Owners of home pools up to 12 m long want the floor and walls cleaned without standing there with a pole and a hose. They need a corded, tracked robotic pool cleaner that drives itself, scrubs, takes up leaves and sand, and is emptied from the top. One person lowers it in, hauls it back by its cable, lifts it out by hand and rinses it.

It lives in chlorinated or salted water and dries in the sun. Wearing parts should be changeable at home or in a small workshop. It's an entry model, so cost weighs on every choice. Processes and suppliers are open.

It connects to an existing poolside supply through an existing floating two-core cable, 8.5 mm thick and 18 m long.

| Subject | Target or limit |
|---|---|
| Yearly volume | 60,000 |
| Width x length x height | at most 460 x 480 x 290 mm |
| Dry mass without floating cable | at most 7.5 kg |
| Supply | 29 V DC, 6 A at most |
| Power used in normal work | at most 120 W |
| Working depth | 5 m, IP68 |
| Travel | at least 10 m/min, on floor and walls |
| Quarter turn on the floor | within 5 s |
| Water through the filter | at least 12 m³/h |
| Particles held back | 0.15 mm and larger |
| Debris held | at least 2.5 litres, 1 kg |
| Lifting by the carrying grip | 120 N |
| Hauling by the cable | 120 N |
| Lifting out the full debris container | 30 N |
| Safety | a 12 mm test finger can't touch the pump's rotor, even when the machine is open for emptying |

The designer's answer:

## What decides the layout

Two limits pull against each other. The machine must hold at least 2.5 litres of debris and move a lot of water, yet stay under 290 mm high. On a wall only friction and the pump's jet hold it up, so its weight in water matters more than its dry mass.

A pump over the debris basket would make the shortest machine. But it would have to swing away, leads and all, each time the basket is emptied. It would also stand too high: this basket's top is 206 mm above the floor, and the 85 mm motor alone would bring that to 291 mm. So the two stand one behind the other: a sealed motor box in front, the basket behind it.

Water enters a slot in the floor, rises through a check flap into the basket and leaves through the mesh. It then passes forward to the impeller and is thrown up and back through a duct in the lid.

## Holding on to a wall

The pump's jet presses the tracks on. I estimate 14 m³/h, or 3.9 l/s. The outlet leaves about 15 cm² open, so the jet runs at 2.5 m/s and pushes with 3.9 x 2.5 = 10 N.

Aimed square to the floor, all 10 N would press, but a climbing machine that weighs 6 N in water would need a friction of 0.6. Tilted to about 70 degrees, the jet gives 9 N of pressure and 3.5 N ahead. The need falls to (6 - 3.5) / 9 = 0.28, plus drag. A ramp and two louvres in the hood turn the water that way.

The 6 N depend on three blocks of closed-cell foam, about 0.7 litres in all. Without them the machine would weigh some 12.5 N and need a friction near 1. The largest block hangs over the drive motor and offsets its weight.

## The pump

At 2,800 rpm, 14 m³/h against 0.07 bar suits an axial impeller; a radial one suits less flow and more pressure. Four blades of 38 mm pitch run 1 mm inside a 72 mm bore. They need about 0.2 N m, and the 85 W motor gives 0.22. That is a thin margin on an estimate, so the torque has to be measured on a trial pump. A guard of 32 bars with 5.2 mm gaps surrounds the inlet.

## One drive motor and a foot

Two gearmotors, one to a track, are the obvious way to steer. Each adds about 0.6 kg, a shaft seal and a bridge. With each limited to 2.2 A and the pump at 3.5 A, a double stall asks for 7.9 A from a 6 A supply. One gearmotor asks for 5.7 A.

So one motor drives the right front wheel. The right track turns the rear axle, and the axle drives the left track. Both tracks always run alike, so turning needs something else: a TPU foot on a pin inside the left track.

- The running pump sucks the foot into its pocket.
- With the pump stopped it drops. Backing rolls it onto its flat, 42 mm from a pin that normally stands at 37 mm, and the left track lifts by about 5.7 mm.
- The right track, 328 mm away, then swings the machine round. Without slip that is 191 mm/s / 328 mm, or 33 degrees a second; I count on 27.

The price is that the pump stops for each turn.

## From motor to track

The motor turns at 3,600 rpm with 0.058 N m. A 30:1 gearbox at 75 percent gives 120 rpm and 1.3 N m. A 12-tooth acetal pinion drives 52 teeth inside the wheel, so the wheel turns at 27.7 rpm. With 41 track teeth of 10.1 mm that makes 11.5 m/min.

At the wheel there are 5.6 N m, or 85 N at the track before losses. Climbing and drag take about 5 N. The rest covers the brush, the tracks' own friction and grit, and grip gives out long before torque does.

Rated torque loads the pinion with about 115 N. A plain bush close behind it takes some 180 N, or 3.7 MPa over 8 x 6 mm. Without it the load would sit 37 mm out from the middle of the gearbox's own bearing.

The TPU tracks are moulded endless, and 5.6 mm short on 970 mm. That stretch keeps them taut and saves a tensioner. The wheels are PP-GF30. The front ones turn on acetal bushings and the rear axle turns in them; water lubricates all four.

## The brush

A second 12-tooth gear in the same wheel turns the brush roller at 120 rpm. Its fin tips move at 27.5 m/min, more than twice the travel speed, so they wipe rather than roll. The fins reach 0.6 mm below the floor line. More would lift so light a machine off its tracks. Four soft mats hook into slots of the PVC tube, so they can be changed with the roller in place.

## Keeping 5 m of water out

Both motors and the board share one dry room: a round PP-GF30 box, with a cup on its side for the gearmotor. At 0.5 bar the water presses its lid on with about 800 N, so six snap clips need to hold it only near the surface, and no screws pass the seal. A 3 mm O-ring in a 2.35 mm gap is squeezed by about a fifth. A plain 3 mm lid would sag by some 6 mm under that load, so it has ribs below; what sag they leave isn't worked out yet.

The pump shaft passes two lip seals with grease between them, in a brass carrier whose nose stands in the water. It also cools the motor: 19 W at 0.5 W/K warm the can by 38 K. A plastic carrier would hold that heat in.

## Hull, basket and lid

At 60,000 a year nearly everything is injection moulded. Thermoformed hulls would need cheaper tools, but every wheel post, axle eye and boss would be a separate part. The moulded chassis has them all in one piece, at the price of three slides. Chassis, shell and lid are ASA, which stands sun.

The basket is PP, moulded over polyester mesh with 0.1 mm openings. The shut lid clamps it on its seats through a foam frame, so suction can't lift it off. Four springs raise it when the lid opens.

The basket's inlet slips over the chassis' throat with 0.8 mm to spare, enough for sand to get past the mesh. A second foam frame, on the throat's rim, closes that gap; the basket squeezes it from 3 to 2.1 mm. The throat's rim squeezes about 6.3 cm² of it, and the basket's edge about 13 cm² of the lid's frame. So it pushes up about half as hard as the lid's frame pushes down. The four springs push up too, and must be weaker than what is left; their force still has to be worked out.

## Cable and board

The cable runs unbroken through a grommet in the top and under a clamp on the chassis floor, then to an angled plug on the box. The clamp takes the hauling load, so the plug doesn't. One board reverses the drive, switches the pump and reads both currents. When they reach 5.8 A together, it throttles the pump. An inertial sensor gives tilt and heading, so no encoders are needed.

## Building and servicing it

The drain flap, skirt, springs, inlet foam, foot and side floats go onto the chassis first. The motor box is built and closed on the bench, then screwed in. The cable, drive pinion, roller and rear axle follow, then the tracks and the wheels that stretch them. Shell, duct, basket and lid close it.

To clear the impeller, one opens the lid, lifts out the basket, undoes two screws and draws the duct out through the basket's bay. The wheel caps pry off to reach the wheel screws; with those out, wheels, tracks and bushings come off sideways. New shaft seals are a job for a workshop, which has to open the motor unit.

## Check against the brief

- **Volume:** 60,000 a year suits the moulds. **Cost:** not costed.
- **Size:** met, 411 x 431 x 260 mm over wheel caps, tracks and hood, against 460 x 480 x 290 mm.
- **Dry mass:** 6.5 kg by estimate; to be weighed.
- **Supply:** 5.7 A with the drive at its limit and the pump at its rating. A jammed pump would draw more until the board cuts it off, so the board holds both motors together to 5.8 A; to be tested.
- **Power:** 24 V x (3.5 + 1.2) A = 113 W at the motors, with both at their rating. The cable's loss comes on top and can take that past 120 W. In normal work the drive draws less than its rating; to be measured at the supply. If it's still over, the board must throttle the pump sooner.
- **Depth, IP68:** to be tested at 0.5 bar.
- **Travel:** 11.5 m/min by gearing on the floor; climbing to be tested.
- **Quarter turn:** about 3.3 s expected for the swing itself, plus the time in which the pump stops and the foot drops; to be tested. The foot's sole needs a friction of 0.22 to bite, and slimy tiles may not give it. If it slips there, the sole must rise less steeply than its 12 degrees.
- **Filtered flow:** missed. Nearly half of the 14 m³/h enters at the unsealed laps of shell, chassis and lid, so the intake draws about 7. Seals there must be added before release. Their course along the curved laps and past the hinge has to be worked out, and so has the force that screws and latch need to squeeze them. All the water must then come through the intake, so whether 12 m³/h remain, and enough jet for the walls, has to be measured.
- **Particles:** missed. The mesh holds them, with 0.1 mm openings, and foam closes the 0.8 mm gap round the basket's inlet, at the price of one more wearing part. But the water that enters at the laps isn't filtered at all, and only seals there can stop that.
- **Debris:** met for volume, about 3 litres; the 1 kg load is to be tested.
- **Carrying grip, 120 N:** to be tested. The front pair of cover screws takes most of it.
- **Cable, 120 N:** about 37 MPa in the clamp; the jacket's hold is to be tested.
- **Container, 30 N:** 15 N on each handle pin; to be tested.
- **Test finger:** to be tested. The guard leaves 5.2 mm, the louvres at most 8.5 mm and the seven vanes in the open duct's mouth at most 8.3 mm. The vanes are thin and could give way a little; five of them would leave 11.7 mm, which is too close to 12. The two more cost a little flow.

The model doesn't have the seals at the laps yet.

Two materials are compromises. CW617N brass can lose zinc in pool water, and 304 springs may pit in salted pools. Both need a long soak test. The acetal latch, TPU tracks and PP-GF30 wheels dry in the sun too, and need UV-stabilised grades, which aren't specified yet.

design.py (build123d, millimetres) builds the pieces and their assembly, and ends with product, the parts list, where each made piece names the folder of its shop programs. Its other words: bodies: what moves as one, the first standing still; joins: how the copies of a body hold; joints: a tree, each at 0 in the pose drawn; after: joints that move first; holds_by: the pair that keeps a setting, or hand, or load; lifted: off the floor for this move; stops: copies that meet at the end of a range; couples: gears, screws, belts and cables; rolls: how it runs on the floor; springs: their two ends; cables: drawn only; order: each copy with the way it comes from, and how far; show: about six seconds of the product at work; comes_out: pulls right out; along: threaded on before the wire is fixed; limbs: a latch, tab or flap that bends as part of its piece; yearly: how many are made in a year; spec: the ratings, loads, sizes and flows of such a product; drives: what moves each axis; tools: tool points with their payload; unit: two parts of one bought reducer or screw. Part 1 of 3:

FILE: design.py
"""Corded, tracked pool cleaner with a top basket. The nose points to -y, and the front wheel axis lies over y = 0."""

import functools
import math
from bisect import bisect
from itertools import accumulate

from build123d import *


DRAFT = 0.6
CUT, KEEP = Mode.SUBTRACT, Mode.INTERSECT
SIDES = (1, -1)

# Thread-forming screws 3.9 and 2.9: pilot, boss, clearance hole
PILOT, BOSS, CLEAR = 3.1, 8.0, 4.4
SMALL_PILOT, SMALL_BOSS, SMALL_CLEAR = 2.3, 6.2, 3.3
PIN, HINGE_PIN, HANDLE_PIN, FOOT_PIN = 4, 18, 10, 32

# Tracks: the axles stand so far apart that the pitch line is a whole number of pitches long
PITCH, TRACK_TEETH, FRONT_TEETH, REAR_TEETH = 10.1, 96, 41, 24
TRACK_X, TRACK_WIDTH, BAND, CLEAT, COG, COG_INSET = 167, 35, 3, 2.6, 5.2, 3
FRONT_R, REAR_R = (PITCH * teeth / math.tau for teeth in (FRONT_TEETH, REAR_TEETH))
FRONT_Z, REAR_Z = (r + BAND / 2 + CLEAT for r in (FRONT_R, REAR_R))
FREE_RUN = (PITCH * TRACK_TEETH - math.pi * (FRONT_R + REAR_R)) / 2
REAR_Y = (FREE_RUN + math.sqrt(FREE_RUN**2 - 4 * (FRONT_R - REAR_R) ** 2)) / 2
TRACK_SHORT = 2.8  # a track is moulded and drawn for axles so much closer: its own stretch over the wheels keeps it taut
TRACK_RUN = REAR_Y - TRACK_SHORT
TOP_RUN_SLOPE = 2 * math.atan((FRONT_R - REAR_R) / TRACK_RUN)

# Wheels, measured outward from the track's inner edge
FLANGE_AT, WHEEL_WIDTH, WEB_AT, WEB, HUB_LENGTH = 32.4, 34.4, 21, 2.6, 28
FRONT_WINDOW_R, REAR_WINDOW_R, FRONT_CAP_R, REAR_CAP_R = 48, 23, 63, 36
POST, BUSHING, JOURNAL, REAR_BUSHING, HEXAGON = 25, 31, 24, 31, 17

# Gears: module 2, 20 degrees; the angles run about +x from straight down
MODULE, RING_TEETH, PINION_TEETH, SHIFT, BACKLASH, GEAR_WIDTH = 2, 52, 12, 0.4, 0.3, 18
GEAR_SPAN = MODULE * (RING_TEETH - PINION_TEETH) / 2
DRIVE_ANGLE, ROLLER_ANGLE = 115, -31.5
(DRIVE_Y, DRIVE_Z), (ROLLER_Y, ROLLER_Z) = ((GEAR_SPAN * math.sin(math.radians(a)), FRONT_Z - GEAR_SPAN * math.cos(math.radians(a))) for a in (DRIVE_ANGLE, ROLLER_ANGLE))
GEAR_X, GEAR_SOCKET, GEAR_HEXAGON, TOOTH_LEAD = 166.5, 14, 8, 2

# Brush roller and rear axle
TUBE, TUBE_BORE, KEYS, KEY_WIDTH, KEY_HEIGHT, PLUG_LENGTH, PLUG_FLANGE = 40, 35, 4, 10, 1.8, 22, 2.5
SLOT_MOUTH, SLOT_WIDTH, SLOT_LIP, SLOT_DEPTH = 4, 5.8, 1.3, 2.9
ROLLER_HALF, AXLE_HALF = 131, 138
FIN_ROWS, FIN_TABS, FIN, SLIT, FIN_R, FIN_STAGGER, SLEEVE_R = 16, 14, 1.4, 1.4, 36.5, 2.5, 22
ROLLER_JOURNAL, ROLLER_BUSH, HOLDER_X, HOLDER_R, HOLDER_SCREWS = 15, 20, 135.5, 24, 17.5

# Chassis
WALL, FLOOR_Z, SIDE_X, REAR_WALL_Y, REAR_CORNER, BROW_Z = 2.8, 14, 157.5, 288, 58, 89
FLOOR_TOP = FLOOR_Z + WALL
TUNNEL_R, HUMP_Y, HUMP_TOP, RIB_PITCH = 39.2, 277, 74, 6.5
DISC_R, DISC_BACK, DISC_FACE, DISC_RIM = 65, 155.6, 159.2, 165.5
ARM_X, ARM_FACE, ARM_FRONT = 141, 160, 244
BEARING_FACE = 164.3
TOWERS, TOWER_TOP = [(s * 110, y) for s in SIDES for y in (122, 210)], 152
THROAT_Y, THROAT_HALF, THROAT_WIDTH, THROAT_TOP, THROAT_FOAM = 190, 60, 24, 59.7, 3  # the basket squeezes the foam to 2.1
SKIRT_GAP, SKIRT_SCREWS = 6, [(s * 78, THROAT_Y + t * 21) for s in SIDES for t in SIDES]
SPRING_SEATS = [(s * 45, 234) for s in SIDES] + [(s * 45, 154) for s in SIDES]
SPRUE_Y, SPRUE_DRILL = 128, 6  # the dimple where the sprue is drilled off
DRAIN_PLUGS, DRAIN_Z, FLAP = (-60, -20, 20, 60), 46, 1.5
STUD_Y, STUD_Z = 140, 37

# Steering. The one motor drives both tracks alike, so the robot turns on a foot that hangs on a pin in the left stud. The running pump sucks the foot up into its pocket.
# With the pump stopped it drops to the floor; backing then rolls it onto its flat, which lifts the left track by 5.7, and the right track swings the robot round it
# at about 27 degrees a second, as far as the gyro says. Going ahead rolls it off again. Its sole rises at 12 degrees, so it bites at a friction of 0.22
FOOT_X, FOOT_WIDTH, FOOT_HUB, FOOT_WALL, FOOT_PORT_Y, FOOT_PORT = 143.7, 20, 4.5, 2.4, 167, 12
SOLE = [(36.9, 6), (39.7, 24), (42.6, 42), (42.6, 61)]  # radius, and angle behind the plumb line: toe, middle, and the two ends of the flat
FOOT_STOWED = 90 - SOLE[3][1] + math.degrees(math.asin(FOOT_HUB / SOLE[3][0]))
FOOT_STANDING = -(SOLE[2][1] + SOLE[3][1]) / 2

# The floating cable runs unbroken through the top, under a clamp on the floor, to its plug on the motor box
CABLE, CABLE_BITE, CLAMP_X, CLAMP_Y, CLAMP_Z, CLAMP_SCREWS = 8.5, 1.2, 123, 51, 36, 9.5

# Floats. With them, and with tubes and basket flooded, it weighs about 6 N in water, and its centre of buoyancy lies 8 over its centre of mass.
FLOAT_X, FLOAT_Y, FLOAT_Z, FLOAT_SIZE, SIDE_SCREW_Z = 139, 131, 56, (28, 90, 60), 122
TRIM_X, TRIM_Y, TRIM_TOP, TRIM_SIZE, TRIM_POSTS, TRIM_HOLE = -94, 58, 201.3, (64, 100, 64), (-18, 18), 11

# Shell. Rows: height over y = 0, rise along y, front, rear, half width
SKIN, RIM_Z, RIM_RISE, DECK = 3.0, 217, 0.08, 2.6
SHELL_ROWS = [(80, 0, -69, 346, 165), (120, 0, -68, 345, 164.4), (142, 0.02, -66, 343, 163.4), (163, 0.04, -56, 331, 158), (188, 0.06, -41, 311, 147.5),
              (206, 0.075, -29, 292, 137.5), (214, 0.08, -23, 282, 131.5), (RIM_Z, RIM_RISE, -17.5, 275.5, 127)]
OPENING, FULLNESS = (-16, 274, 125.5), (3.6, 6)
SHELL_EDGE = [(-95, 94), (-41, 94, 14), (-3, 154, 40), (193, 118, 30), (302, 158, 60), (380, 180)]
CREASE = [(139.5, 260), (140, 100, 150), (147, 40, 40), (170, -6)]
BAY_HALF, BAY_FRONT, BAY_REAR, DUCT_HALF = 99, 126, 260.5, 55
HINGE_Y, HINGE_Z, KNUCKLE_R, HEEL, HEEL_ANGLE, LID_OPEN = 284.5, 241.6, 4.7, 10, 69, 107
CHEEKS, CHEEK = (6.25, 20.25), 4.5

# Blue top: its height over the rim is the spine times the arch, and the hood on that
SPINE = [(-60, 0), (-15, 0), (0, 1.6), (20, 5.8), (47, 12), (72, 17.3), (95, 19), (130, 16.5), (170, 12.5), (205, 9.5), (240, 6.5), (262, 2.2), (274, 0), (340, 0)]
ARCH = [(0, 1), (30, 0.99), (48, 0.96), (60, 0.89), (80, 0.56), (100, 0.26), (118, 0.04), (126, 0), (170, 0)]
HOOD_SPINE = [(-60, 0), (130, 0), (170, 3.5), (200, 5.5), (218, 8), (230, 13), (243, 17.5), (254, 16), (266, 9), (278, 0), (340, 0)]
HOOD_ARCH = [(0, 1), (26, 1), (35, 0.92), (46, 0.62), (57, 0.24), (68, 0.04), (80, 0), (170, 0)]
SEAM = [(47, 74), (61, 88, 20), (150, 116)]
SEAM_LIP = [(53, 70), (140, 100), (140, 125), (58, 99, 6)]
RECESS = [(99, -12), (101, 36, 14), (78, 46, 25), (47, 48)]
NOTCH_HALF, SHELF_Z, SHELF_END = 46.5, 221, 84
GRIP_HALF, GRIP_FRONT, GRIP_REAR, GRIP_Z, GRIP_REACH, GRIP_FLOOR = 43, 20, 62, 209, 28, 188
BULKHEAD_Y, BULKHEAD, BAR_UNDER = 65.6, 2.4, [(49, 230.4), (72.2, 237.5)]
CABLE_X, CABLE_Y, CABLE_WELL, CABLE_FLOOR, GROMMET = 106, 73, 22, 203, 16
COVER_SCREWS, COVER_SEAT = [(s * x, y) for s in SIDES for x, y in ((109, 32), (72, 70), (57, 12))], 206
OUTLET_HALF, OUTLET_FRONT, OUTLET_REAR, LOUVRE, LOUVRE_DEPTH = 40.5, 242, 270, 1.7, 9
LATCH_Y, LATCH_Z, LATCH_HALF, LATCH_LIFT, TRUNNION = 80, 234, 45.5, 14, 4.4
KEEPER_Z, KEEPER_SCREWS, LATCH_SPRING_Y, LATCH_SPRING_Z = 228, [(s * 34, 92) for s in SIDES], 92, 220.5
PANEL_Z, PANEL, PANEL_SCREWS, CHANNEL_HALF = 209, 2.4, [(s * 62, y) for s in SIDES for y in (152, 232)], 41.6
RAMP, AIR_HOLES, AIR_HOLE = [(222, 209), (246, 217), (255.4, 233.5)], [(s * 20, 251) for s in SIDES], 3
FOAM, FOAM_SQUEEZED, FOAM_WIDTH = 4, 2.7, 5.5

# Basket
BASKET_Y, BASKET_HALF, BASKET_DEPTH, BASKET_CORNER, BASKET_DRAFT, BASKET_WALL = 195, 92, 116, 16, 1.2, 2.2
BASKET_Z, STEP_Z, COLLAR, CHIMNEY_TOP, MESH, BAR = 36, 192, 5, 64, 0.5, 5
BASKET_TOP = PANEL_Z - FOAM_SQUEEZED
WINDOW_ROWS, INLET_PLUGS, INLET_PLUG_Y = ((46, 113), (119, 183)), (-48, -16, 16, 48), THROAT_Y + 22
HANDLE_Y, HANDLE_Z, HANDLE_REACH, HANDLE_R = 188, 197.1, 54, 5
HANDLE_BAR, HANDLE_LEG, HANDLE_WALL = 14, 7, 2.2

# Motor unit
BOX_Y, BOX_R, BOX_WALL, BOX_FLOOR, RIM_UNDER, BOX_TOP, RIM_R = 48, 72.6, 3, 79, 113.5, 124, 75.9
SPIGOT_R, GLAND, LID_TOP, BEAD = 69.2, 2.35, 127, 0.9
LEAD_IN, LEAD_ANGLE, RING_ROOM = 2.6, 20, 4.2  # of the O-rings' bores
BOX_EARS = [(86 * math.cos(math.radians(a)), BOX_Y + 86 * math.sin(math.radians(a))) for a in (0, 48, 132)]
CLIP_ANGLES, CLIP_HALF = range(30, 360, 60), 7
TONGUE_ANGLE, TONGUE_HALF, TONGUE_R, TONGUE_LENGTH, TONGUE_PLAY, TONGUE_RIB = 300, 3, RIM_R + 2.8, 8, 0.15, 2.4
PUMP_Y, PUMP_FACE, PUMP_CAN, PUMP_LENGTH, PUMP_PCD, WELL_Z = 74, 117, 52, 85, 38, 23
NECK_X, NECK, NECK_SPIGOT, NECK_BORE, NECK_SCREWS, EAR = 85, 53.5, 49.5, 44.5, 35, 4
DRIVE_FACE, DRIVE_CAN, DRIVE_LENGTH, DRIVE_PCD, NOSE, NOSE_BUSH, BUSH_LENGTH = 144, 42, 94, 35, 16, 10, 6
GEARBOX_LENGTH, GEARBOX_RATIO, ROTOR_SHAFT = 40, 30, 4
SHAFT, FLAT, MOTOR_PILOT, PILOT_HEIGHT, SEAL, SEAL_WIDTH = 8, 3, 22, 2, 19, 7
CARRIER, CARRIER_FLANGE, CARRIER_NOSE, CARRIER_LENGTH, CARRIER_PCD, CARRIER_MOUTH = 70, 3, 27, 20, 62, 15
GROOVE, GROOVE_AT, GROOVE_WIDTH, MOTOR_CLEAR, LID_HUB = 23.8, 10, 2.7, 4.3, 131
IMPELLER_Z, IMPELLER_R, IMPELLER_HUB, BLADES, BLADE_Z, BLADE_ANGLE, BLADE_RISE, BLADE = 144, 35, 22, 4, 6, 76, 8, 2.2
SHROUD_R, SHROUD_Z, SHROUD_TOP, GUARD_BARS, CURB, DUCT_WALL, DUCT_END, ROOF_END = 36, 146, 166, 32, 2.5, 2.5, 127, 122
SHROUD_POSTS, DUCT_POSTS = ([(s * x, y) for s in SIDES] for x, y in ((36, 41), (49, 86)))
PUMP_POSTS = SHROUD_POSTS + DUCT_POSTS
DUCT_ROOF = [(23, 150), (42, 188, 25), (102, 214, 10), (110, 240, 7), (140, 240)]
BOARD_Z, BOARD, BOARD_R, BOARD_LEFT, BOARD_BACK = 90.5, 1.6, 66, -30, 43
BOARD_SCREWS = [(-25, 38), (59, 38), (0, -12.5)]
BOARD_PLUGS, PLUG_PITCH, PLUG_HEIGHT = {"J1": (16, -6), "J2": (-21, 24), "J3": (40, 36)}, 3.96, 16.5
SOCKET_X, SOCKET_Y, SOCKET_FLAT, GASKET, DESICCANT_X, DESICCANT_Y = 38, 15, 7, 1, 50, 64
PLUG_ELBOW, PLUG_REACH = 22, 30


# ---------------------------------------------------------------- forms that the pieces share


def sketch_plane(axis, at):
    return {"z": Plane.XY.offset(at), "x": Plane.YZ.offset(at), "y": Plane.XZ.offset(-at)}[axis]


def outline(corners, plane=Plane.XY):
    """A face through corners (u, v), or (u, v, radius) where they are rounded."""
    spots, runs = [Vector(*c[:2]) for c in corners], []
    for k, corner in enumerate(corners):
        here = spots[k]
        if len(corner) < 3 or not corner[2]:
            runs.append([here])
            continue
        back, on = (spots[k - 1] - here).normalized(), (spots[(k + 1) % len(spots)] - here).normalized()
        half = math.acos(back.dot(on)) / 2
        leg, crest = corner[2] / math.tan(half), corner[2] / math.sin(half) - corner[2]
        runs.append([here + back * leg, here + (back + on).normalized() * crest, here + on * leg])
    edges = []
    for run, following in zip(runs, runs[1:] + runs[:1]):
        if len(run) == 3:
            edges.append(Edge.make_three_point_arc(*run))
        if (following[0] - run[-1]).length > 1e-6:
            edges.append(Edge.make_line(run[-1], following[0]))
    return plane * Face(Wire(edges))


def rectangle(u0, u1, v0, v1, radius=0):
    return [(u0, v0, radius), (u1, v0, radius), (u1, v1, radius), (u0, v1, radius)]


def hexagon(across_flats):
    return [polar(across_flats / math.sqrt(3), 60 * k) for k in range(6)]


def polar(r, degrees):
    return r * math.cos(math.radians(degrees)), r * math.sin(math.radians(degrees))


def mirrored(corners):
    """A half outline, and its image across u = 0."""
    return corners + [(-c[0], *c[1:]) for c in reversed(corners) if c[0]]


def lean(length, draft=DRAFT):
    return abs(length) * math.tan(math.radians(draft))


def prism(corners, start, end, draft=0.0, axis="z"):
    """The outline at start, extruded to end and narrowing by draft. Its corners are (x, y), (y, z) or (x, z)."""
    face = corners if isinstance(corners, Face) else outline(corners)
    face, way = sketch_plane(axis, start) * face, Vector(*(float(axis == a) for a in "xyz")) * (end - start)
    if not draft:
        return Solid.extrude(face, way)
    return Solid.extrude_taper(face if face.normal_at().dot(way) > 0 else -face, way, draft).solid()


def turned(*corners):
    """A body of revolution about z, through corners (r, z)."""
    return Solid.revolve(outline(corners, Plane.XZ), 360, Axis.Z)


def peg(d, start, end, draft=DRAFT, at=(0, 0), axis="z"):
    """A round of diameter d at start that narrows by draft toward end, or widens if draft is negative."""
    seat = sketch_plane(axis, start)
    way = Vector(*(float(axis == a) for a in "xyz")) * (end - start)
    plane = Plane(seat.from_local_coords(at), x_dir=seat.x_dir, z_dir=way)
    return Solid.make_cone(d / 2, d / 2 - lean(end - start, draft), way.length, plane) if draft else Solid.make_cylinder(d / 2, way.length, plane)


def fin(a, b, thick, root, tip, draft=DRAFT):
    """A rib from a to b in plan, thick at its root."""
    across = (Vector(*b) - Vector(*a)).normalized().cross(Vector(0, 0, thick / 2))
    return prism([tuple(Vector(*p) + across * s)[:2] for p, s in ((a, 1), (b, 1), (b, -1), (a, -1))], root, tip, draft)


def both_sides(*shapes):
    return [*shapes, *(shape.mirror(Plane.YZ) for shape in shapes)]


def smooth(table, t):
    """The row at t of a curve through the table's rows that never overshoots them."""
    k = min(max(bisect([row[0] for row in table], t) - 1, 0), len(table) - 2)
    rate = lambda j, i: (table[j + 1][i] - table[j][i]) / (table[j + 1][0] - table[j][0])

    def slope(j, i):
        p, q = rate(max(j - 1, 0), i), rate(min(j, len(table) - 2), i)
        return 2 * p * q / (p + q) if p * q > 0 else 0

    h = table[k + 1][0] - table[k][0]
    u = (t - table[k][0]) / h
    return [(1 + 2 * u) * (1 - u) ** 2 * table[k][i] + u * (1 - u) ** 2 * h * slope(k, i) + u * u * (3 - 2 * u) * table[k + 1][i] + u * u * (u - 1) * h * slope(k + 1, i)
            for i in range(1, len(table[0]))]


def on_axle(side, x, y, z, angle=0.0):
    """The place of a piece whose z points outward along a wheel axis and whose x points down, turned by angle about +x."""
    return Pos(side * x, y, z) * Rot(angle, 0, 0) * Plane(origin=(0, 0, 0), x_dir=(0, 0, -1), z_dir=(side, 0, 0)).location


# ---------------------------------------------------------------- shell, front cover and lid


def hoop(level, rise, front, rear, half):
    """The shell's outline in a plane that rises toward the rear."""
    turns = [k * math.pi / 800 for k in range(401)]
    fine = [Vector(half * math.sin(t) ** (2 / FULLNESS[0]), (rear - front) / 2 * max(math.cos(t), 0) ** (2 / FULLNESS[1])) for t in turns[:-1]] + [Vector(half, 0)]
    run = [0, *accumulate((b - a).length for a, b in zip(fine, fine[1:]))]
    spots = [(bisect(run, s := run[-1] * k / 14) - 1, s) for k in range(14)]
    quarter = [fine[i] + (fine[i + 1] - fine[i]) * ((s - run[i]) / (run[i + 1] - run[i])) for i, s in spots] + [fine[-1]]
    side = [(p.X, p.Y) for p in quarter] + [(p.X, -p.Y) for p in quarter[-2::-1]]
    plan = [(x, y + (front + rear) / 2) for x, y in side + [(-x, y) for x, y in side[-2:0:-1]]]
    return Wire([Edge.make_spline([(x, y, level + rise * y) for x, y in plan], periodic=True, parameters=list(range(len(plan) + 1)))])


def shell_rows():
    """The shell's rows, each led by its distance along the flank."""
    run = [0, *accumulate(math.hypot(b[0] - a[0], b[4] - a[4]) for a, b in zip(SHELL_ROWS, SHELL_ROWS[1:]))]
    return [(s, *row) for s, row in zip(run, SHELL_ROWS)]


def shell_row(s, depth):
    """The row at s along the flank, moved inward by depth."""
    table = shell_rows()
    level, rise, front, rear, half = smooth(table, s)
    a, b = smooth(table, max(s - 4, 0)), smooth(table, min(s + 2, table[-1][0]))
    inset = lambda i, y: depth * min(math.hypot(1, (b[i] - a[i]) / (b[0] - a[0] + y * (b[1] - a[1]))), 1.5)
    return level, rise, front + inset(2, front), rear - inset(3, rear), half - inset(4, (front + rear) / 2)


@functools.cache
def shell_form(depth=0.0):
    """The shell's body, or what lies depth inside it, up to the deck."""
    length = shell_rows()[-1][0] - (5 if depth else 0)
    first = 2 * depth / SKIN
    with BuildPart() as form:
        add(Solid.make_loft([hoop(*shell_row(first + (length - first) * k / 27, depth)) for k in range(28)]))
        add(side_scoops(depth), mode=CUT)
        if depth:
            add(over_rim(-SKIN - DECK * depth / SKIN), mode=CUT)
    return form.part


def side_scoops(depth):
    """The shallow hollow in each flank, under its crease."""
    middle = (OPENING[0] + OPENING[1]) / 2
    flank = []
    for s, hollow in ((66, -3.2), (82, -0.9), (98, 0.6), (114, 1.7), (130, 2.1), (143, 2.1)):
        level, rise, _, _, half = shell_row(s, depth)
        flank.append(Vector(half - hollow, middle, level + rise * middle))
    far = [flank[-1], Vector(200, middle, flank[-1].Z), Vector(200, middle, flank[0].Z), flank[0]]
    section = Face(Wire([Edge.make_spline(flank), *(Edge.make_line(a, b) for a, b in zip(far, far[1:]))]))
    way = Vector(1.6, 150, 150 * 0.06)
    behind = [(x - depth, y, *r) for x, y, *r in CREASE] + [(210, CREASE[-1][1]), (210, CREASE[0][1])]
    scoop = Solid.extrude(section.moved(Pos(-way)), way * 2) & prism([(x - 1.5, y, *r) for x, y, *r in behind], 250, 130, 3)
    return both_sides(scoop.solid())


def over_rim(height):
    """All that lies higher than height over the plane of the shell's rim."""
    z = lambda y: RIM_Z + height + RIM_RISE * y
    return prism([(-150, z(-150)), (420, z(420)), (420, 340), (-150, 340)], -260, 260, axis="x")


@functools.cache
def over_edge(height):
    """All that lies higher than height over the shell's lower edge, which rises outward by the draft of the chassis' slides."""
    side = [(y, z + height - lean(150), *r) for y, z, *r in SHELL_EDGE]
    section = outline([(-160, side[0][1])] + side[1:] + [(side[-1][0], 340), (-160, 340)], Plane.YZ)
    half = Solid.extrude(section, Vector(260, 0, lean(260)))
    return half + half.mirror(Plane.YZ)


def opening(inset):
    """The top opening as an upright body."""
    front, rear, half = OPENING
    return Solid.extrude(Face(hoop(190, 0, front + inset, rear - inset, half - inset)), Vector(0, 0, 90))


def on_heel(along, out=KNUCKLE_R, opened=0):
    """A point (y, z) along the heel of the lid's hinge and out from its axis, with the lid opened so far."""
    (ay, az), (oy, oz) = polar(along, HEEL_ANGLE - opened), polar(out, HEEL_ANGLE - opened - 90)
    return HINGE_Y + ay + oy, HINGE_Z + az + oz


def hinge_lug():
    """The eye between two cheeks of the lid, and the pad that their heels meet."""
    r, gap = KNUCKLE_R + 0.5, (CHEEKS[1] - CHEEKS[0] - CHEEK) / 2 - 0.3
    middle, pad = sum(CHEEKS) / 2, [on_heel(along, KNUCKLE_R + 0.02, LID_OPEN) for along in (5.5, HEEL + 0.5)]
    with BuildPart() as lug:
        add(prism([(HINGE_Y - r - 0.6, 235.4), (HINGE_Y - r, HINGE_Z + r, r - 0.1), (HINGE_Y + r, HINGE_Z + r, r - 0.1), (HINGE_Y + r + 2, 226)], 0, 30, axis="x"))
        add(prism(rectangle(middle - gap, middle + gap, 260, 300), 226, 250, DRAFT), mode=KEEP)
        add(prism([(pad[0][0] - 4, pad[0][1] - 2), *pad, (pad[1][0] + 2, pad[1][1] - 5)], CHEEKS[0] - CHEEK / 2, CHEEKS[1] + CHEEK / 2, axis="x"))
        add(peg(PIN - 0.08, 0, 30, 0, (HINGE_Y, HINGE_Z), "x"), mode=CUT)
    return lug.part


def lug_hollow(wall):
    x, half = sum(CHEEKS) / 2, 2.1 + wall
    return prism(rectangle(x - half, x + half, HINGE_Y - 3 - wall, HINGE_Y + 3.6 + wall, 1), 226, HINGE_Z - 4.4 + wall, 1)


def hinge_ribs():
    """They carry the hinge's load down the inside of the shoulder."""
    side = prism([(BAY_REAR + 1, 245), (BAY_REAR + 1.2, 230.5), (279, 223, 20), (310, 203), (310, 245)], -40, 40, axis="x")
    return both_sides(*(fin((x, BAY_REAR), (x, 312), 2.5, 240, 200) & side for x in CHEEKS))


def float_posts():
    """Two cross-shaped posts under the deck, onto which the trim float is pushed."""
    reach = TRIM_HOLE / 2 + 0.9
    return [fin((TRIM_X - u, TRIM_Y + y - v), (TRIM_X + u, TRIM_Y + y + v), 2.6, 222, TRIM_TOP - 34) for y in TRIM_POSTS for u, v in ((reach, 0), (0, reach))]


def grip_well(wall):
    """Room for the fingers that reach through the front cover and hook under it, with wall round it."""
    half, front, rear = GRIP_HALF + 3.8 + wall, GRIP_FRONT - GRIP_REACH - wall, GRIP_REAR + 3.8 + wall
    floor = [(front - 5, GRIP_FLOOR - wall), (32 + wall / 4, GRIP_FLOOR - wall, 20 + wall), (75, GRIP_Z - wall * 1.1), (75, 250), (front - 5, 250)]
    return prism(rectangle(-half, half, front, rear, 11.5 + wall), 240, GRIP_FLOOR - 5, 1) & prism(floor, -60, 60, axis="x")


def shell_wells(wall=0.0):
    """The hollows for the screws to the chassis, for the front cover's bosses and for the grip, with wall round them."""
    return ([peg(10 + 2 * wall, TOWER_TOP + 2.5 - wall, 245, -1, at) for at in TOWERS]
            + [peg(SMALL_BOSS + 0.6 + 2 * wall, COVER_SEAT - wall, 245, -1, at) for at in COVER_SCREWS] + [grip_well(wall)])


def deck_opening():
    return mirrored([(DUCT_HALF, 40, 2), (DUCT_HALF, BAY_FRONT, 8), (BAY_HALF, BAY_FRONT, 22), (BAY_HALF, BAY_REAR, 22)])


def make_shell():
    with BuildPart() as room:
        add(shell_form(SKIN))
        add(shell_wells(2.2) + hinge_ribs() + float_posts(), mode=CUT)
    with BuildPart() as shell:
        add(shell_form())
        add(over_edge(0), mode=KEEP)
        add(both_sides(hinge_lug()))
        add(room.part, mode=CUT)
        add(opening(0) & over_rim(-SKIN), mode=CUT)
        add(prism(deck_opening(), 205, 245) & over_rim(-SKIN - DECK - 1), mode=CUT)
        add(peg(CABLE_WELL + 6.5, 212, 240, 0, (CABLE_X, CABLE_Y)), mode=CUT)
        add(shell_wells(), mode=CUT)
        add([peg(CLEAR, TOWER_TOP - 1, TOWER_TOP + 4, 0, at) for at in TOWERS], mode=CUT)
        add([peg(SMALL_CLEAR, COVER_SEAT - 4, COVER_SEAT + 1, 0, at) for at in COVER_SCREWS], mode=CUT)
        add(both_sides(lug_hollow(0)), mode=CUT)  # cores the hinge's eyes
        add(peg(3, GRIP_FLOOR - 3, GRIP_FLOOR + 1, 0, (0, GRIP_FRONT)), mode=CUT)  # drains the grip's well
    return shell.part


def crown_height(x, y):
    over = smooth(SPINE, y)[0] * smooth(ARCH, abs(x))[0] + smooth(HOOD_SPINE, y)[0] * smooth(HOOD_ARCH, abs(x))[0]
    return RIM_Z + RIM_RISE * y + 0.15 + over


@functools.cache
def crown_surface():
    return Face.make_surface_from_array_of_points([[Vector(x, y, crown_height(x, y)) for x in range(-162, 163, 6)] for y in range(-56, 335, 6)], tol=0.06, min_deg=3, max_deg=3)


def under_crown(depth):
    """All that lies more than depth under the blue top."""
    return Solid.extrude(crown_surface().moved(Pos(0, 0, -depth)), Vector(0, 0, -70))


def before_seam(gap):
    """All that lies ahead of the seam between front cover and lid, less gap."""
    return prism(mirrored([(150, -50)] + [(x, y - gap, *r) for x, y, *r in reversed(SEAM)]), 180, 280)


def hollow(corners, floor, grow, draft):
    """A recess with this outline at its floor, grown by grow, that opens upward by draft."""
    face = outline(corners)
    wider = Face(face.outer_wire().offset_2d(grow + lean(270 - floor + grow, draft), kind=Kind.INTERSECTION))
    return prism(wider, 270, floor - grow, draft)


@functools.cache
def cover_form(depth=0.0):
    """All that lies more than depth under the front cover's face."""
    wall = depth * 0.85
    with BuildPart() as form:
        add(under_crown(depth))
        add(hollow(mirrored(RECESS), 212, wall, 6) & over_rim(1.2 - depth), mode=CUT)
        add(hollow(rectangle(-NOTCH_HALF + 0.3, NOTCH_HALF - 0.3, 30, SHELF_END + 20, 2), SHELF_Z, wall, 1), mode=CUT)
        add(hollow(rectangle(-GRIP_HALF, GRIP_HALF, GRIP_FRONT, GRIP_REAR, 8), GRIP_Z - 2, wall, 1), mode=CUT)
        add(peg(CABLE_WELL - 0.8 + 2 * wall, CABLE_FLOOR - wall, 250, -1, (CABLE_X, CABLE_Y)), mode=CUT)
        add(peg(31 + 2 * wall, 0, 20, -20).moved(Pos(CABLE_X - 1, CABLE_Y, RIM_Z + RIM_RISE * CABLE_Y + 2.2 - depth) * Rot(math.degrees(RIM_RISE), 0, 0)), mode=CUT)
    return form.part


def bulkhead():
    """The wall under the grey bar, which shuts the pump's suction off from the pool. It steps forward round the latch's tail, and the bar stands on it when pressed."""
    (y0, z0), (y1, z1) = BAR_UNDER
    step, wing, top = 19.4, SEAM[0][1] - 0.5 - BULKHEAD, lambda y: min(z0 + (z1 - z0) * (y - y0) / (y1 - y0), z1 - 0.3) - 0.3
    plan = mirrored([(step + BULKHEAD, BULKHEAD_Y), (step + BULKHEAD, wing), (NOTCH_HALF + 1.5, wing), (NOTCH_HALF + 1.5, wing + BULKHEAD), (step, wing + BULKHEAD), (step, BULKHEAD_Y + BULKHEAD)])
    side = [(60, SHELF_Z - 1), (80, SHELF_Z - 1), (80, top(80)), (wing + 0.1, top(80)), (60, top(60))]
    return prism(plan, SHELF_Z - 0.5, 240, DRAFT) & prism(side, -60, 60, axis="x")


def make_front_cover():
    with BuildPart() as under:
        add(cover_form(SKIN))
        add([peg(SMALL_BOSS, COVER_SEAT, 250, -DRAFT, at) for at in COVER_SCREWS], mode=CUT)
    with BuildPart() as cover:
        add(cover_form())
        add(before_seam(0.4) + prism(rectangle(-30, 30, 60, SHELF_END, 4), 200, SHELF_Z + 1), mode=KEEP)
        add(bulkhead())
        add(under.part, mode=CUT)
        add(opening(0.4), mode=KEEP)
        add(prism(rectangle(-50, 50, GRIP_FRONT - 4, GRIP_REAR + 4), GRIP_Z, 190), mode=CUT)
        fillet(cover.edges().filter_by(lambda edge: abs(edge.bounding_box().max.Z - GRIP_Z) < 0.01 and edge.bounding_box().size.Z < 0.01), 1.1)  # the grip's edge
        add(prism(rectangle(-9, 9, LATCH_Y - 11.5, LATCH_Y - 2, 1), 214, 226), mode=CUT)  # the latch's slot
        add(peg(GROMMET, CABLE_FLOOR - 4, CABLE_FLOOR + 1, 0, (CABLE_X, CABLE_Y)), mode=CUT)  # for the cable's grommet
        add([peg(SMALL_PILOT, COVER_SEAT, COVER_SEAT + 10.5, DRAFT, at) for at in COVER_SCREWS], mode=CUT)
    return cover.part


@functools.cache
def lid_form(depth=0.0):
    """All that lies more than depth under the lid's face: the crown, less the trough ahead of the hood."""
    trough = prism([(120, 249 - depth), (170, 244.8 - depth, 200), (221 + depth, 244.8 - depth, 1.5 + depth), (222 + depth, 275), (120, 275)], -60, 60, axis="x")
    with BuildPart() as form:
        add(under_crown(depth))
        add(trough & hollow(rectangle(-26, 26, 110, 240, 3), 244, depth * 0.85, 12), mode=CUT)
    return form.part


def hinge_cheek(x):
    """One arm of the lid's hinge; its heel meets the shell's pad when the lid is open."""
    y, z, r = HINGE_Y, HINGE_Z, KNUCKLE_R
    waist = [(x + s * (CHEEK / 2 - lean(h)), z + s * h) for s in SIDES for h in (-14, 0, 14)]
    side = [(260, 251.6), (260.2, 240), (y - r - 0.4, 240, 2), (y - 2, z - r, r - 0.1), (*on_heel(-r * math.tan(math.radians(HEEL_ANGLE / 2))), r - 0.1), (*on_heel(HEEL), 1)]
    with BuildPart() as cheek:
        add(prism(side, 0, 30, axis="x"))
        add(prism(waist, 255, 320, axis="y"), mode=KEEP)
        add(peg(PIN + 0.25, 0, 30, 0, (y, z), "x"), mode=CUT)
    return cheek.part


def outlet_slots():
    """Five slots in the back of the hood, between the beams of the hinge."""
    sides = sorted(s * x for x in (*(x + t * (CHEEK / 2 + 0.1) for x in CHEEKS for t in SIDES), OUTLET_HALF) for s in SIDES)
    return [prism(rectangle(a, b, OUTLET_FRONT, OUTLET_REAR, 1.5), 238, 270) for a, b in zip(sides[::2], sides[1::2])]


def louvres():
    """Two blades across the outlet. With its rear wall they turn the jet up to about 70 degrees, and they keep fingers out."""
    lines = [OUTLET_FRONT + (OUTLET_REAR - OUTLET_FRONT) * k / 3 for k in (1, 2)]
    tops = [crown_height(0, y + LOUVRE / 2) - 0.6 for y in lines]
    return [fin((-OUTLET_HALF - 0.8, y), (OUTLET_HALF + 0.8, y), LOUVRE, top, top - LOUVRE_DEPTH - 2) & lid_form(0.8) for y, top in zip(lines, tops)]


def make_lid():
    slot = [(LATCH_Y - TRUNNION / 2 - 0.3, KEEPER_Z - 1), (LATCH_Y + TRUNNION / 2 + 0.3, KEEPER_Z - 1),
            (LATCH_Y + TRUNNION / 2 + 0.15, LATCH_Z + TRUNNION / 2 + 0.15, 2.2), (LATCH_Y - TRUNNION / 2 - 0.15, LATCH_Z + TRUNNION / 2 + 0.15, 2.2)]
    saddle = prism(rectangle(19.5, 23.8, LATCH_Y - 5.4, LATCH_Y + 6), 250, KEEPER_Z, DRAFT) - prism(slot, 15, 30, axis="x")
    with BuildPart() as under:
        add(lid_form(SKIN))
        add([peg(BOSS - 0.4, PANEL_Z + PANEL, 260, -DRAFT, at) for at in PANEL_SCREWS], mode=CUT)
        add([peg(SMALL_BOSS, KEEPER_Z, 260, -DRAFT, at) for at in KEEPER_SCREWS], mode=CUT)
        add(both_sides(saddle), mode=CUT)
        add(fin((-12, LATCH_Y + 15), (12, LATCH_Y + 15), 2.2, 250, LATCH_Z + 1.5), mode=CUT)  # the latch's rest
        add(both_sides(fin((CHANNEL_HALF + 1.2, BAY_REAR + 0.4), (CHANNEL_HALF + 1.2, 271), 2.2, 255, 236.2)), mode=CUT)  # the duct's sides over the deck
        add(fin((-CHANNEL_HALF - 2, OUTLET_REAR + 1.2), (CHANNEL_HALF + 2, OUTLET_REAR + 1.2), 2.3, 250, 236.2), mode=CUT)  # and its rear wall
        add(both_sides(*(fin((x, 215), (x, 262), 3.6, 262, 240.2) for x in CHEEKS)), mode=CUT)  # beams to the hinge
    with BuildPart() as lid:
        add(lid_form())
        add([under_crown(-1.1) & strip for strip in both_sides(prism(SEAM_LIP, 200, 270))])
        add(before_seam(-0.4), mode=CUT)
        add(under.part, mode=CUT)
        add(opening(0.5), mode=KEEP)
        add(outlet_slots(), mode=CUT)
        add(louvres())
        add(both_sides(*(hinge_cheek(x) for x in CHEEKS)))
        add([peg(PILOT, PANEL_Z + PANEL, crown_height(*at) - 5, DRAFT, at) for at in PANEL_SCREWS], mode=CUT)
        add([peg(SMALL_PILOT, KEEPER_Z, crown_height(*at) - 3.5, DRAFT, at) for at in KEEPER_SCREWS], mode=CUT)
    return lid.part


def make_latch():
    """The grey bar: lifting its lip swings the hook out from under the front cover's shelf."""
    y, z = LATCH_Y, LATCH_Z
    bar = [(46, 228, 0.8), (46, 232.8, 2), (72, 240.6, 1), BAR_UNDER[1], (*BAR_UNDER[0], 1), (48.8, 228, 0.8)]
    tail = [(y - 10.1, z + 3.5), (y - 9.9, z - 1.5), (y + 18, z - 1.5), (y + 18, z + 1.5), (y - 7, z + 1.5), (y - 7.1, z + 3.5)]
    hook = [(y - 5.6, z), (y - 5.3, SHELF_Z - 9), (y - 3, SHELF_Z - 9), (y + 0.2, SHELF_Z - 3.8), (y + 0.2, SHELF_Z - 2.8), (y - 2.3, SHELF_Z - 2.8), (y - 2.6, z)]
    with BuildPart() as latch:
        add(prism(bar, -50, 50, axis="x"))
        add(prism(rectangle(-LATCH_HALF, LATCH_HALF, 45.8, 80, 4), 227, 245, DRAFT), mode=KEEP)
        add(prism(tail, -19, 19, axis="x"))
        add(peg(TRUNNION, 17, 25, 0, (y, z), "x"))
        add(peg(TRUNNION, -17, -25, 0, (y, z), "x"))
        add(prism(rectangle(-8.3, 8.3, y - 2.6, y + 0.8), z - 2, z + 2), mode=CUT)  # window over the barb
        add(prism(hook, -9, 9, axis="x") & prism(rectangle(-8, 8, 60, 100), z + 1, 205, DRAFT))
        add(peg(4.8, z - 1.5, z - 4, 5, (0, LATCH_SPRING_Y)))
    return latch.part


def make_latch_keeper():
    """Closes the latch's saddles and seats its spring."""
    with BuildPart() as keeper:
        add(prism(rectangle(-40, 40, LATCH_Y - 1.8, LATCH_Y + 21, 3), KEEPER_Z - 2.4, KEEPER_Z))
        add(prism(rectangle(-10, 10, LATCH_Y - 5, LATCH_Y + 1.2, 1), KEEPER_Z - 3, KEEPER_Z + 1), mode=CUT)
        add(both_sides(prism(rectangle(19.7, 25, LATCH_Y - 1.8, LATCH_Y + 2), KEEPER_Z, LATCH_Z - TRUNNION / 2 - 0.15, 1)))
        add(peg(12, KEEPER_Z - 1, LATCH_SPRING_Z - 2, 1, (0, LATCH_SPRING_Y)))
        add(peg(8, KEEPER_Z, LATCH_SPRING_Z, 1, (0, LATCH_SPRING_Y)), mode=CUT)
        with Locations(*((x, y, KEEPER_Z) for x, y in KEEPER_SCREWS)):
            Cylinder(SMALL_CLEAR / 2, 10, mode=CUT)
    return keeper.part


def ramp_room(grow):
    """The hollow under the ramp that turns the jet up to the outlet."""
    (y0, z0), (y1, z1), (y2, z2) = RAMP
    rear = y2 + grow * 1.7
    side = [(y0 - 3 - grow * 3.2, z0 - 1), (rear + 0.3, z0 - 1), (rear, z2 + grow), (y2 - 1 - grow * 0.6, z2 + grow), (y1 - grow * 0.7, z1 + grow * 0.82, 20 - grow)]
    return prism(side, -50, 50, axis="x") & prism(rectangle(-CHANNEL_HALF + 0.3 - grow, CHANNEL_HALF - 0.3 + grow, 190, 280), PANEL_Z - 2, 250, DRAFT)


def make_lid_panel():
    """Closes the basket, and is the floor and the sides of the duct in the lid."""
    half, front, rear = BASKET_HALF + COLLAR + 1.2, BASKET_Y - BASKET_DEPTH / 2 - COLLAR - 1.4, BAY_REAR - 0.6
    with BuildPart() as panel:
        add(prism(rectangle(-half, half, front, rear, 22), PANEL_Z, 221, 1))
        add(prism(rectangle(-half + 2.1, half - 2.1, front + 2.1, rear - 2.1, 20), 222, PANEL_Z + PANEL, 1), mode=CUT)
        add(prism(rectangle(-CHANNEL_HALF - 1, CHANNEL_HALF + 1, front - 2, front + 5), PANEL_Z + PANEL, 225), mode=CUT)
        add(both_sides(fin((CHANNEL_HALF + 1.2, ROOF_END - 3), (CHANNEL_HALF + 1.2, rear), 2.6, PANEL_Z, 262) & lid_form(SKIN + 0.4)))  # they lap the outlet duct's sides
        add(prism(rectangle(-SHROUD_R - 1.2, SHROUD_R + 1.2, DUCT_END, front + 2), PANEL_Z, PANEL_Z + PANEL))  # laps the shroud's rear wall
        add(ramp_room(PANEL))
        add(prism(rectangle(-half, half, 100, rear), PANEL_Z, 270), mode=KEEP)
        add(ramp_room(0), mode=CUT)
        add([peg(AIR_HOLE, PANEL_Z + 5, 240, 0, at) for at in AIR_HOLES], mode=CUT)  # they let the basket's air out into the duct
        with Locations(*((x, y, PANEL_Z) for x, y in PANEL_SCREWS)):
            Cylinder(CLEAR / 2, 10, mode=CUT)
    return panel.part


def make_basket_gasket():
    """A frame of foam under the lid panel, through which the shut lid clamps the basket on its seats. It hangs from z = 0."""
    with BuildPart() as gasket:
        with BuildSketch():
            add(outline(basket_plan(COLLAR + 1)))
            add(outline(basket_plan(COLLAR + 1 - FOAM_WIDTH)), mode=CUT)
        extrude(amount=FOAM, dir=(0, 0, -1))
    return gasket.part


# ---------------------------------------------------------------- chassis


def tub_plan(z, depth):
    """The hull's outline at height z, depth inside its outer face."""
    side = SIDE_X + lean(z - FLOOR_Z) - depth
    rear = REAR_WALL_Y + lean(z - FLOOR_Z, 1) - depth
    tuck = lean(z - BROW_Z) * (1 - 2 * depth / WALL) if z > BROW_Z else lean(z - BROW_Z)
    chin = 13 * min(max(BROW_Z - z, 0) / 15, 1)
    back = tuck + depth * (1 + 0.25 * (z < BROW_Z))
    cheek = 149.8 - tuck - depth
    return mirrored([(58, -65 + back + chin, 350), (106 - back * 0.3, -58.8 + back + chin * 0.85, 100 - depth), (cheek, -35 + back * 0.6 + chin * 0.6, 47 - depth),
                     (cheek, 8 + (tuck + depth) * 0.75), (side, 11.5 + tuck * 1.1 + lean(z - FLOOR_Z) * 0.4 + depth * 0.7), (side, rear, REAR_CORNER - depth)])


@functools.cache
def tub_form(depth=0.0):
    """The hull's body, or what lies depth inside it: open to the top, with tunnels for the roller and the rear axle."""
    r, y, z = TUNNEL_R + depth, ROLLER_Y, ROLLER_Z
    tunnel = [(-90, 0), (y + r + 1.2, 0), (y + r, z + r, r - 1), (-90, z + r)]
    hump = [(drain_wall(0) - depth, 0), (drain_wall(HUMP_TOP - 12 + depth / 2) - depth, HUMP_TOP - 12 + depth / 2, 18 + depth), (310, HUMP_TOP + 18 + depth * 1.4), (310, 0)]
    with BuildPart() as form:
        add(Solid.make_loft([outline(tub_plan(h, depth), Plane.XY.offset(h)).outer_wire() for h in (FLOOR_Z + depth, BROW_Z - 15, BROW_Z, 178 + depth)], ruled=True))
        add(prism(tunnel, -170, 170, axis="x"), mode=CUT)
        add(prism(hump, -170, 170, axis="x") & prism(rectangle(-ARM_X - 0.7 - depth, ARM_X + 0.7 + depth, 200, 330), 0, 110, DRAFT), mode=CUT)
    return form.part


def hull_rib(bottom, top, way):
    """A rib that stands out along way from the wall between two of its points."""
    def section(at, wide):
        across = Vector(way).cross(Vector(0, 0, 1))
        return Wire.make_polygon([Vector(at) + Vector(way) * out + across * (wide + flare) * s for out, flare, s in ((-2, 1.3, 1), (1.5, 0, 1), (1.5, 0, -1), (-2, 1.3, -1))])
    return Solid.make_loft([section(bottom, 0.5), section(top, 0.5 + lean(top[2] - bottom[2], 0.5))], ruled=True)


def hull_ribs():
    """Upright ribs on the brow, over a plain band, and round the stern."""
    def wall_point(z, along, at):
        ray = Axis((0, at, z), (1, 0, 0)) if along == "x" else Axis((at, 100, z), (0, 1 if along == "y" else -1, 0))
        rim = outline(tub_plan(z, 0), Plane.XY.offset(z)).outer_wire()
        hits = rim.intersect(Edge.make_line(ray.position, ray.position + ray.direction * 300))
        return tuple(hits.vertices()[0])
    low, high, ribs = HUMP_TOP + 10, 176, []
    for k in range(17):
        ribs.append(hull_rib(*(wall_point(z, "-y", (k + 0.5) * RIB_PITCH) for z in (BROW_Z - 10, BROW_Z)), (0, -1, 0)))
    for k in range(21):
        ribs.append(hull_rib(*(wall_point(z, "y", (k + 0.5) * RIB_PITCH) for z in (low, high)), (0, 1, 0)))
    for k in range(16):
        ribs.append(hull_rib(*(wall_point(z, "x", 168 + k * RIB_PITCH) for z in (low, high)), (1, 0, 0)))
    return both_sides(*ribs)


def behind_disc():
    """All that lies inboard of the wheel discs' back faces, which are drafted up and down from the brow."""
    return prism(mirrored([(DISC_BACK + lean(BROW_Z + 30), -30), (DISC_BACK, BROW_Z), (DISC_BACK + lean(200 - BROW_Z), 200)]), -120, 120, axis="y")


def disc_back(z):
    return DISC_BACK + lean(z - BROW_Z)


def wheel_disc():
    """The guard behind a front wheel, with the post for its bushing."""
    end = TRACK_X + HUB_LENGTH - 3
    with BuildPart() as disc:
        add(turned((0, 150), (DISC_R + 0.3, 150), (DISC_R, DISC_RIM, 1), (DISC_R - 2.3, DISC_RIM), (DISC_R - 2.6, DISC_FACE), (0, DISC_FACE)))
        add(turned((0, DISC_FACE), (19.2, DISC_FACE), (19, BEARING_FACE), (16.6, BEARING_FACE), (16.4, DISC_FACE + 0.5), (POST / 2 + 0.05, DISC_FACE + 0.5),
                   (POST / 2 - 0.3, end - 0.6), (POST / 2 - 0.9, end), (POST / 2 - 2.4, end), (POST / 2 - 2.8, DISC_FACE + 0.5), (4.3, DISC_FACE + 0.5), (3.9, end), (0, end)))
        add([fin(polar(18, a), polar(DISC_R - 1.5, a), 2, DISC_FACE - 0.5, DISC_FACE + 3) for a in (55, 165, 210, 255)])
        add(prism(rectangle(-15, -7, -2.3, 2.3), end + 1, end - 16, 1), mode=CUT)  # groove for the bushing's lug
        add(peg(PILOT, end, DISC_FACE + 2), mode=CUT)
    return disc.part.moved(on_axle(1, 0, 0, FRONT_Z)) - behind_disc()


def arm_plan():
    """All that lies outboard of the rear arm's inner face."""
    return prism([(ARM_X + 0.7, 0), (200, 0), (200, 200), (ARM_X + 0.7 - lean(200), 200)], 200, 400, axis="y")


def rear_arm():
    """The ribbed arm that carries the rear axle's bushing; the axle enters its eye from below."""
    axle, eye = (REAR_Y, REAR_Z), REAR_BUSHING / 2 + 3.2
    side = [(ARM_FRONT, REAR_Z - 1, 3), (REAR_Y, REAR_Z - 1), (REAR_Y, REAR_Z + eye - 1), (ARM_FRONT, 79, 3)]
    room = [(ARM_FRONT + 3, REAR_Z + 1.8, 2), (REAR_Y - 2, REAR_Z + 1.8), (REAR_Y - 2, REAR_Z + eye - 3.4), (ARM_FRONT + 3, 75.6, 2)]
    plate = [(ARM_FRONT, FLOOR_Z), (REAR_Y - 17, FLOOR_Z, 5), (REAR_Y - 14, REAR_Z), (REAR_Y + eye - 1, REAR_Z), (REAR_Y + eye - 1, 80, 8), (ARM_FRONT, 96)]
    with BuildPart() as arm:
        add(prism(side, ARM_X - 1, ARM_FACE, DRAFT, "x"))
        add(prism(room, ARM_FACE + 0.1, ARM_X + 3.2, DRAFT, "x"), mode=CUT)
        add(prism(plate, ARM_X - 1, ARM_X + 3.2, axis="x"))
        add(prism(rectangle(REAR_Y - 33, REAR_Y - 30.6, REAR_Z, 67.5), ARM_X + 1, ARM_FACE - 7, DRAFT, "x"))
        add(peg(2 * eye, ARM_X - 1, BEARING_FACE, DRAFT, axle, "x"))
        add(arm_plan(), mode=KEEP)
        add(peg(REAR_BUSHING + 0.3, BEARING_FACE, ARM_X - 2, DRAFT, axle, "x"), mode=CUT)
        add(prism(rectangle(REAR_Y - JOURNAL / 2 - 0.7, REAR_Y + JOURNAL / 2 + 0.7, 0, REAR_Z), BEARING_FACE + 1, ARM_X - 2, DRAFT, "x"), mode=CUT)
    return arm.part


def sponson_form(depth=0.0):
    """The ledge over the track's lower run, or what lies depth inside it."""
    root, top = ARM_X + 1.5 + depth * 0.8, REAR_Z + 0.6 - depth
    side = [(root, FLOOR_Z - depth), (184 - depth, FLOOR_Z - depth), (183.5 - depth, 25 - depth, 6 - depth), (166 - depth * 0.8, 29 - depth, 8 + depth), (SIDE_X - depth * 0.7, top - 0.3), (root + 0.4, top)]
    plan = [(130, 67 + depth), (190, 76 + depth), (190, 262 - depth * 1.2), (130, 304 - depth * 1.2)]
    return prism(side, 60, 320, axis="y") & prism(plan, FLOOR_Z - 4, 50, 1)


def tower_hollows(wall=0.0):
    """The hollows, open below, of the towers for the shell and for the motor box, with wall round them."""
    return ([peg(10 + 2 * wall, TOWER_TOP - 18 + wall, 0, -1, at) for at in TOWERS]
            + [peg(10 + 2 * wall, BOX_FLOOR - 17 + wall, 0, -1, at) for at in BOX_EARS])


def throat(wall=0.0):
    """The intake's passage, with wall round it."""
    half, width = THROAT_HALF + wall, THROAT_WIDTH / 2 + wall
    return prism(rectangle(-half, half, THROAT_Y - width, THROAT_Y + width, 3 + wall), FLOOR_Z - 1, THROAT_TOP + (0 if wall else 1), DRAFT)


def foot_spot(r, angle):
    """The point (y, z) at r from the foot's pin, angle behind the plumb line."""
    down, back = polar(r, angle)
    return STUD_Y + back, STUD_Z - down


def foot_pocket(wall=0.0):
    """The turning foot's pocket, open below, with wall round it. The foot stands against its sloping front, and is stowed against its roof."""
    slope = SOLE[0][1] + math.degrees(math.asin(FOOT_HUB / SOLE[0][0])) + FOOT_STANDING
    (y, z), roof, rear = foot_spot(FOOT_HUB + 0.05 + wall, slope - 90), STUD_Z + FOOT_HUB + 0.05 + wall, STUD_Y + SOLE[3][0] + 0.8 + wall
    front = lambda height: (y + (z - height) * math.tan(math.radians(slope)), height)
    low, half = FLOOR_Z + (1 if wall else -1), FOOT_WIDTH / 2 + 0.8
    side = [front(low), (rear + lean(roof - low), low), (rear, roof), front(roof)]
    return prism(side, 120, 170, axis="x") & prism(rectangle(FOOT_X - half - wall, FOOT_X + half + wall, 100, 200), low - 1, roof + 1, DRAFT)


CLAMP_AT = Pos(CLAMP_X, CLAMP_Y, CLAMP_Z) * Rot(0, 0, math.degrees(math.atan2(CABLE_Y - CLAMP_Y, CABLE_X - CLAMP_X)))

def clamp_seat():
    """Two bosses, and between them a ridge onto which the clamp presses the cable. The cable runs along x."""
    floor, ridge = FLOOR_Z + 1 - CLAMP_Z, -CABLE / 2 + CABLE_BITE
    with BuildPart() as seat:
        add([peg(BOSS - 0.4, 0, floor, -DRAFT, (0, t * CLAMP_SCREWS)) for t in SIDES])
        add(fin((0, -CLAMP_SCREWS + 2.5), (0, CLAMP_SCREWS - 2.5), 2.4, floor, ridge))
        for t in SIDES:
            add(fin((-14, t * CLAMP_SCREWS), (14, t * CLAMP_SCREWS), 2.2, floor, -6) & prism(mirrored([(14, floor - 1), (14, floor + 3), (3, -7)]), -20, 20, axis="y"))
    return seat.part.moved(CLAMP_AT)


def clamp_screws():
    return [tuple((CLAMP_AT * Pos(0, t * CLAMP_SCREWS)).position)[:2] for t in SIDES]


def floor_features():
    """What stands on the floor inside: towers, throat, bosses, the basket's guides and seats, the pockets of floats and foot, and the cable's seat."""
    reach = lambda size: size / 2 - lean(STEP_Z - FLOOR_Z, BASKET_DRAFT) + 0.7
    x, y = reach(2 * BASKET_HALF), reach(BASKET_DEPTH)
    guides = [fin((x, BASKET_Y + t * 30), (x + 14, BASKET_Y + t * 30), 3.2, FLOOR_Z + 1, 62, BASKET_DRAFT) for t in SIDES]
    guides += [fin((25, BASKET_Y + t * y), (25, BASKET_Y + t * (y + 12)), 3.2, FLOOR_Z + 1, 62, BASKET_DRAFT) for t in SIDES]
    guides += [fin((x - 10, BASKET_Y), (x + 4, BASKET_Y), 3, FLOOR_Z + 1, BASKET_Z)] + [fin((25, BASKET_Y + t * (y - 10)), (25, BASKET_Y + t * (y + 1)), 2.6, FLOOR_Z + 1, BASKET_Z) for t in SIDES]
    inboard, ends = FLOAT_X - FLOAT_SIZE[0] / 2, FLOAT_SIZE[1] / 2 + 1.3
    pocket = [fin((inboard - 2.6, FLOAT_Y + t * ends), (SIDE_X + 2, FLOAT_Y + t * ends), 3, FLOOR_Z + 1, 85) for t in SIDES]
    pocket += [fin((inboard - 1.3, FLOAT_Y + t * (ends + 1.5)), (inboard - 1.3, FLOAT_Y + t * (ends - 12)), 3, FLOOR_Z + 1, 85) for t in SIDES]
    pocket += [fin((inboard + 2, FLOAT_Y + t * 22), (SIDE_X + 2, FLOAT_Y + t * 22), 2.4, FLOOR_Z + 1, FLOAT_Z) for t in SIDES]
    return (tower_hollows(2.4) + [throat(2.4), foot_pocket(2.4), clamp_seat()] + both_sides(*guides, *pocket)
            + [peg(BOSS, TOWER_TOP, TOWER_TOP - 17, -DRAFT, at) for at in TOWERS] + [peg(BOSS, BOX_FLOOR, BOX_FLOOR - 16, -DRAFT, at) for at in BOX_EARS]
            + [peg(BOSS, FLOOR_Z + 1, FLOOR_Z + 17, DRAFT, at) for at in SKIRT_SCREWS]
            + [turned((3, FLOOR_Z + 1), (5.3, FLOOR_Z + 1), (5.3, FLOOR_TOP + 2.8), (4.8, FLOOR_Z + 10), (3.2, FLOOR_Z + 10)).moved(Pos(at)) for at in SPRING_SEATS]
            + [peg(16, FLOOR_TOP - 0.5, FLOOR_TOP + 1.8, 62, (0, SPRUE_Y))])


def drain_wall(z):
    """Where the outer face of the rear tunnel lies at height z."""
    return HUMP_Y + lean(z, 1)


def make_chassis():
    with BuildPart() as room:
        add(tub_form(WALL))
        add(floor_features(), mode=CUT)
    with BuildPart() as flange:  # closes the hull against the inside of the shell
        add(shell_form(SKIN + 0.6))
        add(prism(rectangle(-170, 170, 223, 350), 100, 190), mode=KEEP)
        add(prism(mirrored([(159.8, 68), (160.7, 150), (160.7, 203), (160.4, 223)]), 100, 190))
        add(over_edge(0.5), mode=KEEP)
    with BuildPart() as side:
        add(sponson_form())
        add(sponson_form(2.4), mode=CUT)
    corner_web = prism([(128, -24), (DISC_BACK + 2, -24), (DISC_BACK + 2, 22), (150, 22)], BROW_Z - 2.6, BROW_Z)
    corner_lip = fin((128, -22.6), (DISC_BACK + 2, -22.6), 2.4, BROW_Z - 1, ROLLER_Z + TUNNEL_R + 1)
    side_rib = prism([(63, 71), (ARM_FRONT + 2, REAR_Z + 1.5), (ARM_FRONT + 2, REAR_Z + 4), (63, 73.5)], SIDE_X - 3, SIDE_X + 2.8, DRAFT, "x")
    stud = peg(7.6, SIDE_X - 1, SIDE_X + 7, 2, (STUD_Y, STUD_Z), "x") - peg(PIN + 0.6, SIDE_X + 7, SIDE_X + 4.6, 2, (STUD_Y, STUD_Z), "x") - sponson_form(2)
    with BuildPart() as chassis:
        add(tub_form())
        add(hull_ribs())
        add(both_sides(prism(rectangle(128, ARM_X + 2.7, 262, HUMP_Y - 0.2), 176, FLOOR_Z, DRAFT)))  # post at the root of the rear arm
        add(flange.part)
        add(over_edge(3), mode=CUT)
        add(over_edge(-0.4) & prism([(4, 140), (50, 135), (66, 160), (-12, 165)], -200, 200, axis="x"), mode=CUT)  # the shell draws in over the wheel arch
        add(both_sides(wheel_disc(), rear_arm(), side.part, corner_web, corner_lip, side_rib, stud))
        add(room.part, mode=CUT)
        add([feature & prism(rectangle(-130, 130, 0, 260), 100, 160) for feature in floor_features() if feature.bounding_box().max.Z > 120])
        add(tower_hollows() + [throat(), foot_pocket()], mode=CUT)
        add(peg(FOOT_PORT, STUD_Z, STUD_Z + 12, 0, (FOOT_X, FOOT_PORT_Y)), mode=CUT)  # the pump draws on the foot here; stowed, the foot shuts it
        add([peg(PILOT, CLAMP_Z, CLAMP_Z - 15, DRAFT, at) for at in clamp_screws()], mode=CUT)
        add([peg(PILOT, TOWER_TOP, TOWER_TOP - 20, DRAFT, at) for at in TOWERS] + [peg(PILOT, BOX_FLOOR, BOX_FLOOR - 19, DRAFT, at) for at in BOX_EARS], mode=CUT)
        add([peg(PILOT, FLOOR_Z, FLOOR_Z + 15.5, DRAFT, at) for at in SKIRT_SCREWS], mode=CUT)
        add(side_holes(), mode=CUT)
        add(drain_holes(), mode=CUT)
        add(turned((0, FLOOR_Z), (SPRUE_DRILL / 2, FLOOR_Z), (0, FLOOR_Z + lean(SPRUE_DRILL / 2, 31))).moved(Pos(0, SPRUE_Y, 0)), mode=CUT)
    return chassis.part


def side_holes():
    """For the drive's nose, the roller's journals and the screws of its holders, the screws of the float keepers, and the foot's pin."""
    half = ROLLER_JOURNAL / 2 + 0.8
    notch = prism([(ROLLER_Y - half, 0), (ROLLER_Y + half, 0), (ROLLER_Y + half, ROLLER_Z + half, half - 0.5), (ROLLER_Y - half, ROLLER_Z + half, half - 0.5)], 170, 152, DRAFT, "x")
    screws = [peg(CLEAR, 162, 154, 0, (ROLLER_Y + t * HOLDER_SCREWS, ROLLER_Z), "x") for t in SIDES]
    keeper = peg(SMALL_CLEAR, 162, 154, 0, (FLOAT_Y, SIDE_SCREW_Z), "x")
    pin = peg(PIN - 0.08, SIDE_X + 5, FOOT_X - FOOT_WIDTH / 2 - 4.5, 0, (STUD_Y, STUD_Z), "x")
    return both_sides(notch, *screws, keeper) + [peg(NOSE + 0.5, -162, -152, DRAFT, (DRIVE_Y, DRIVE_Z), "x"), pin]
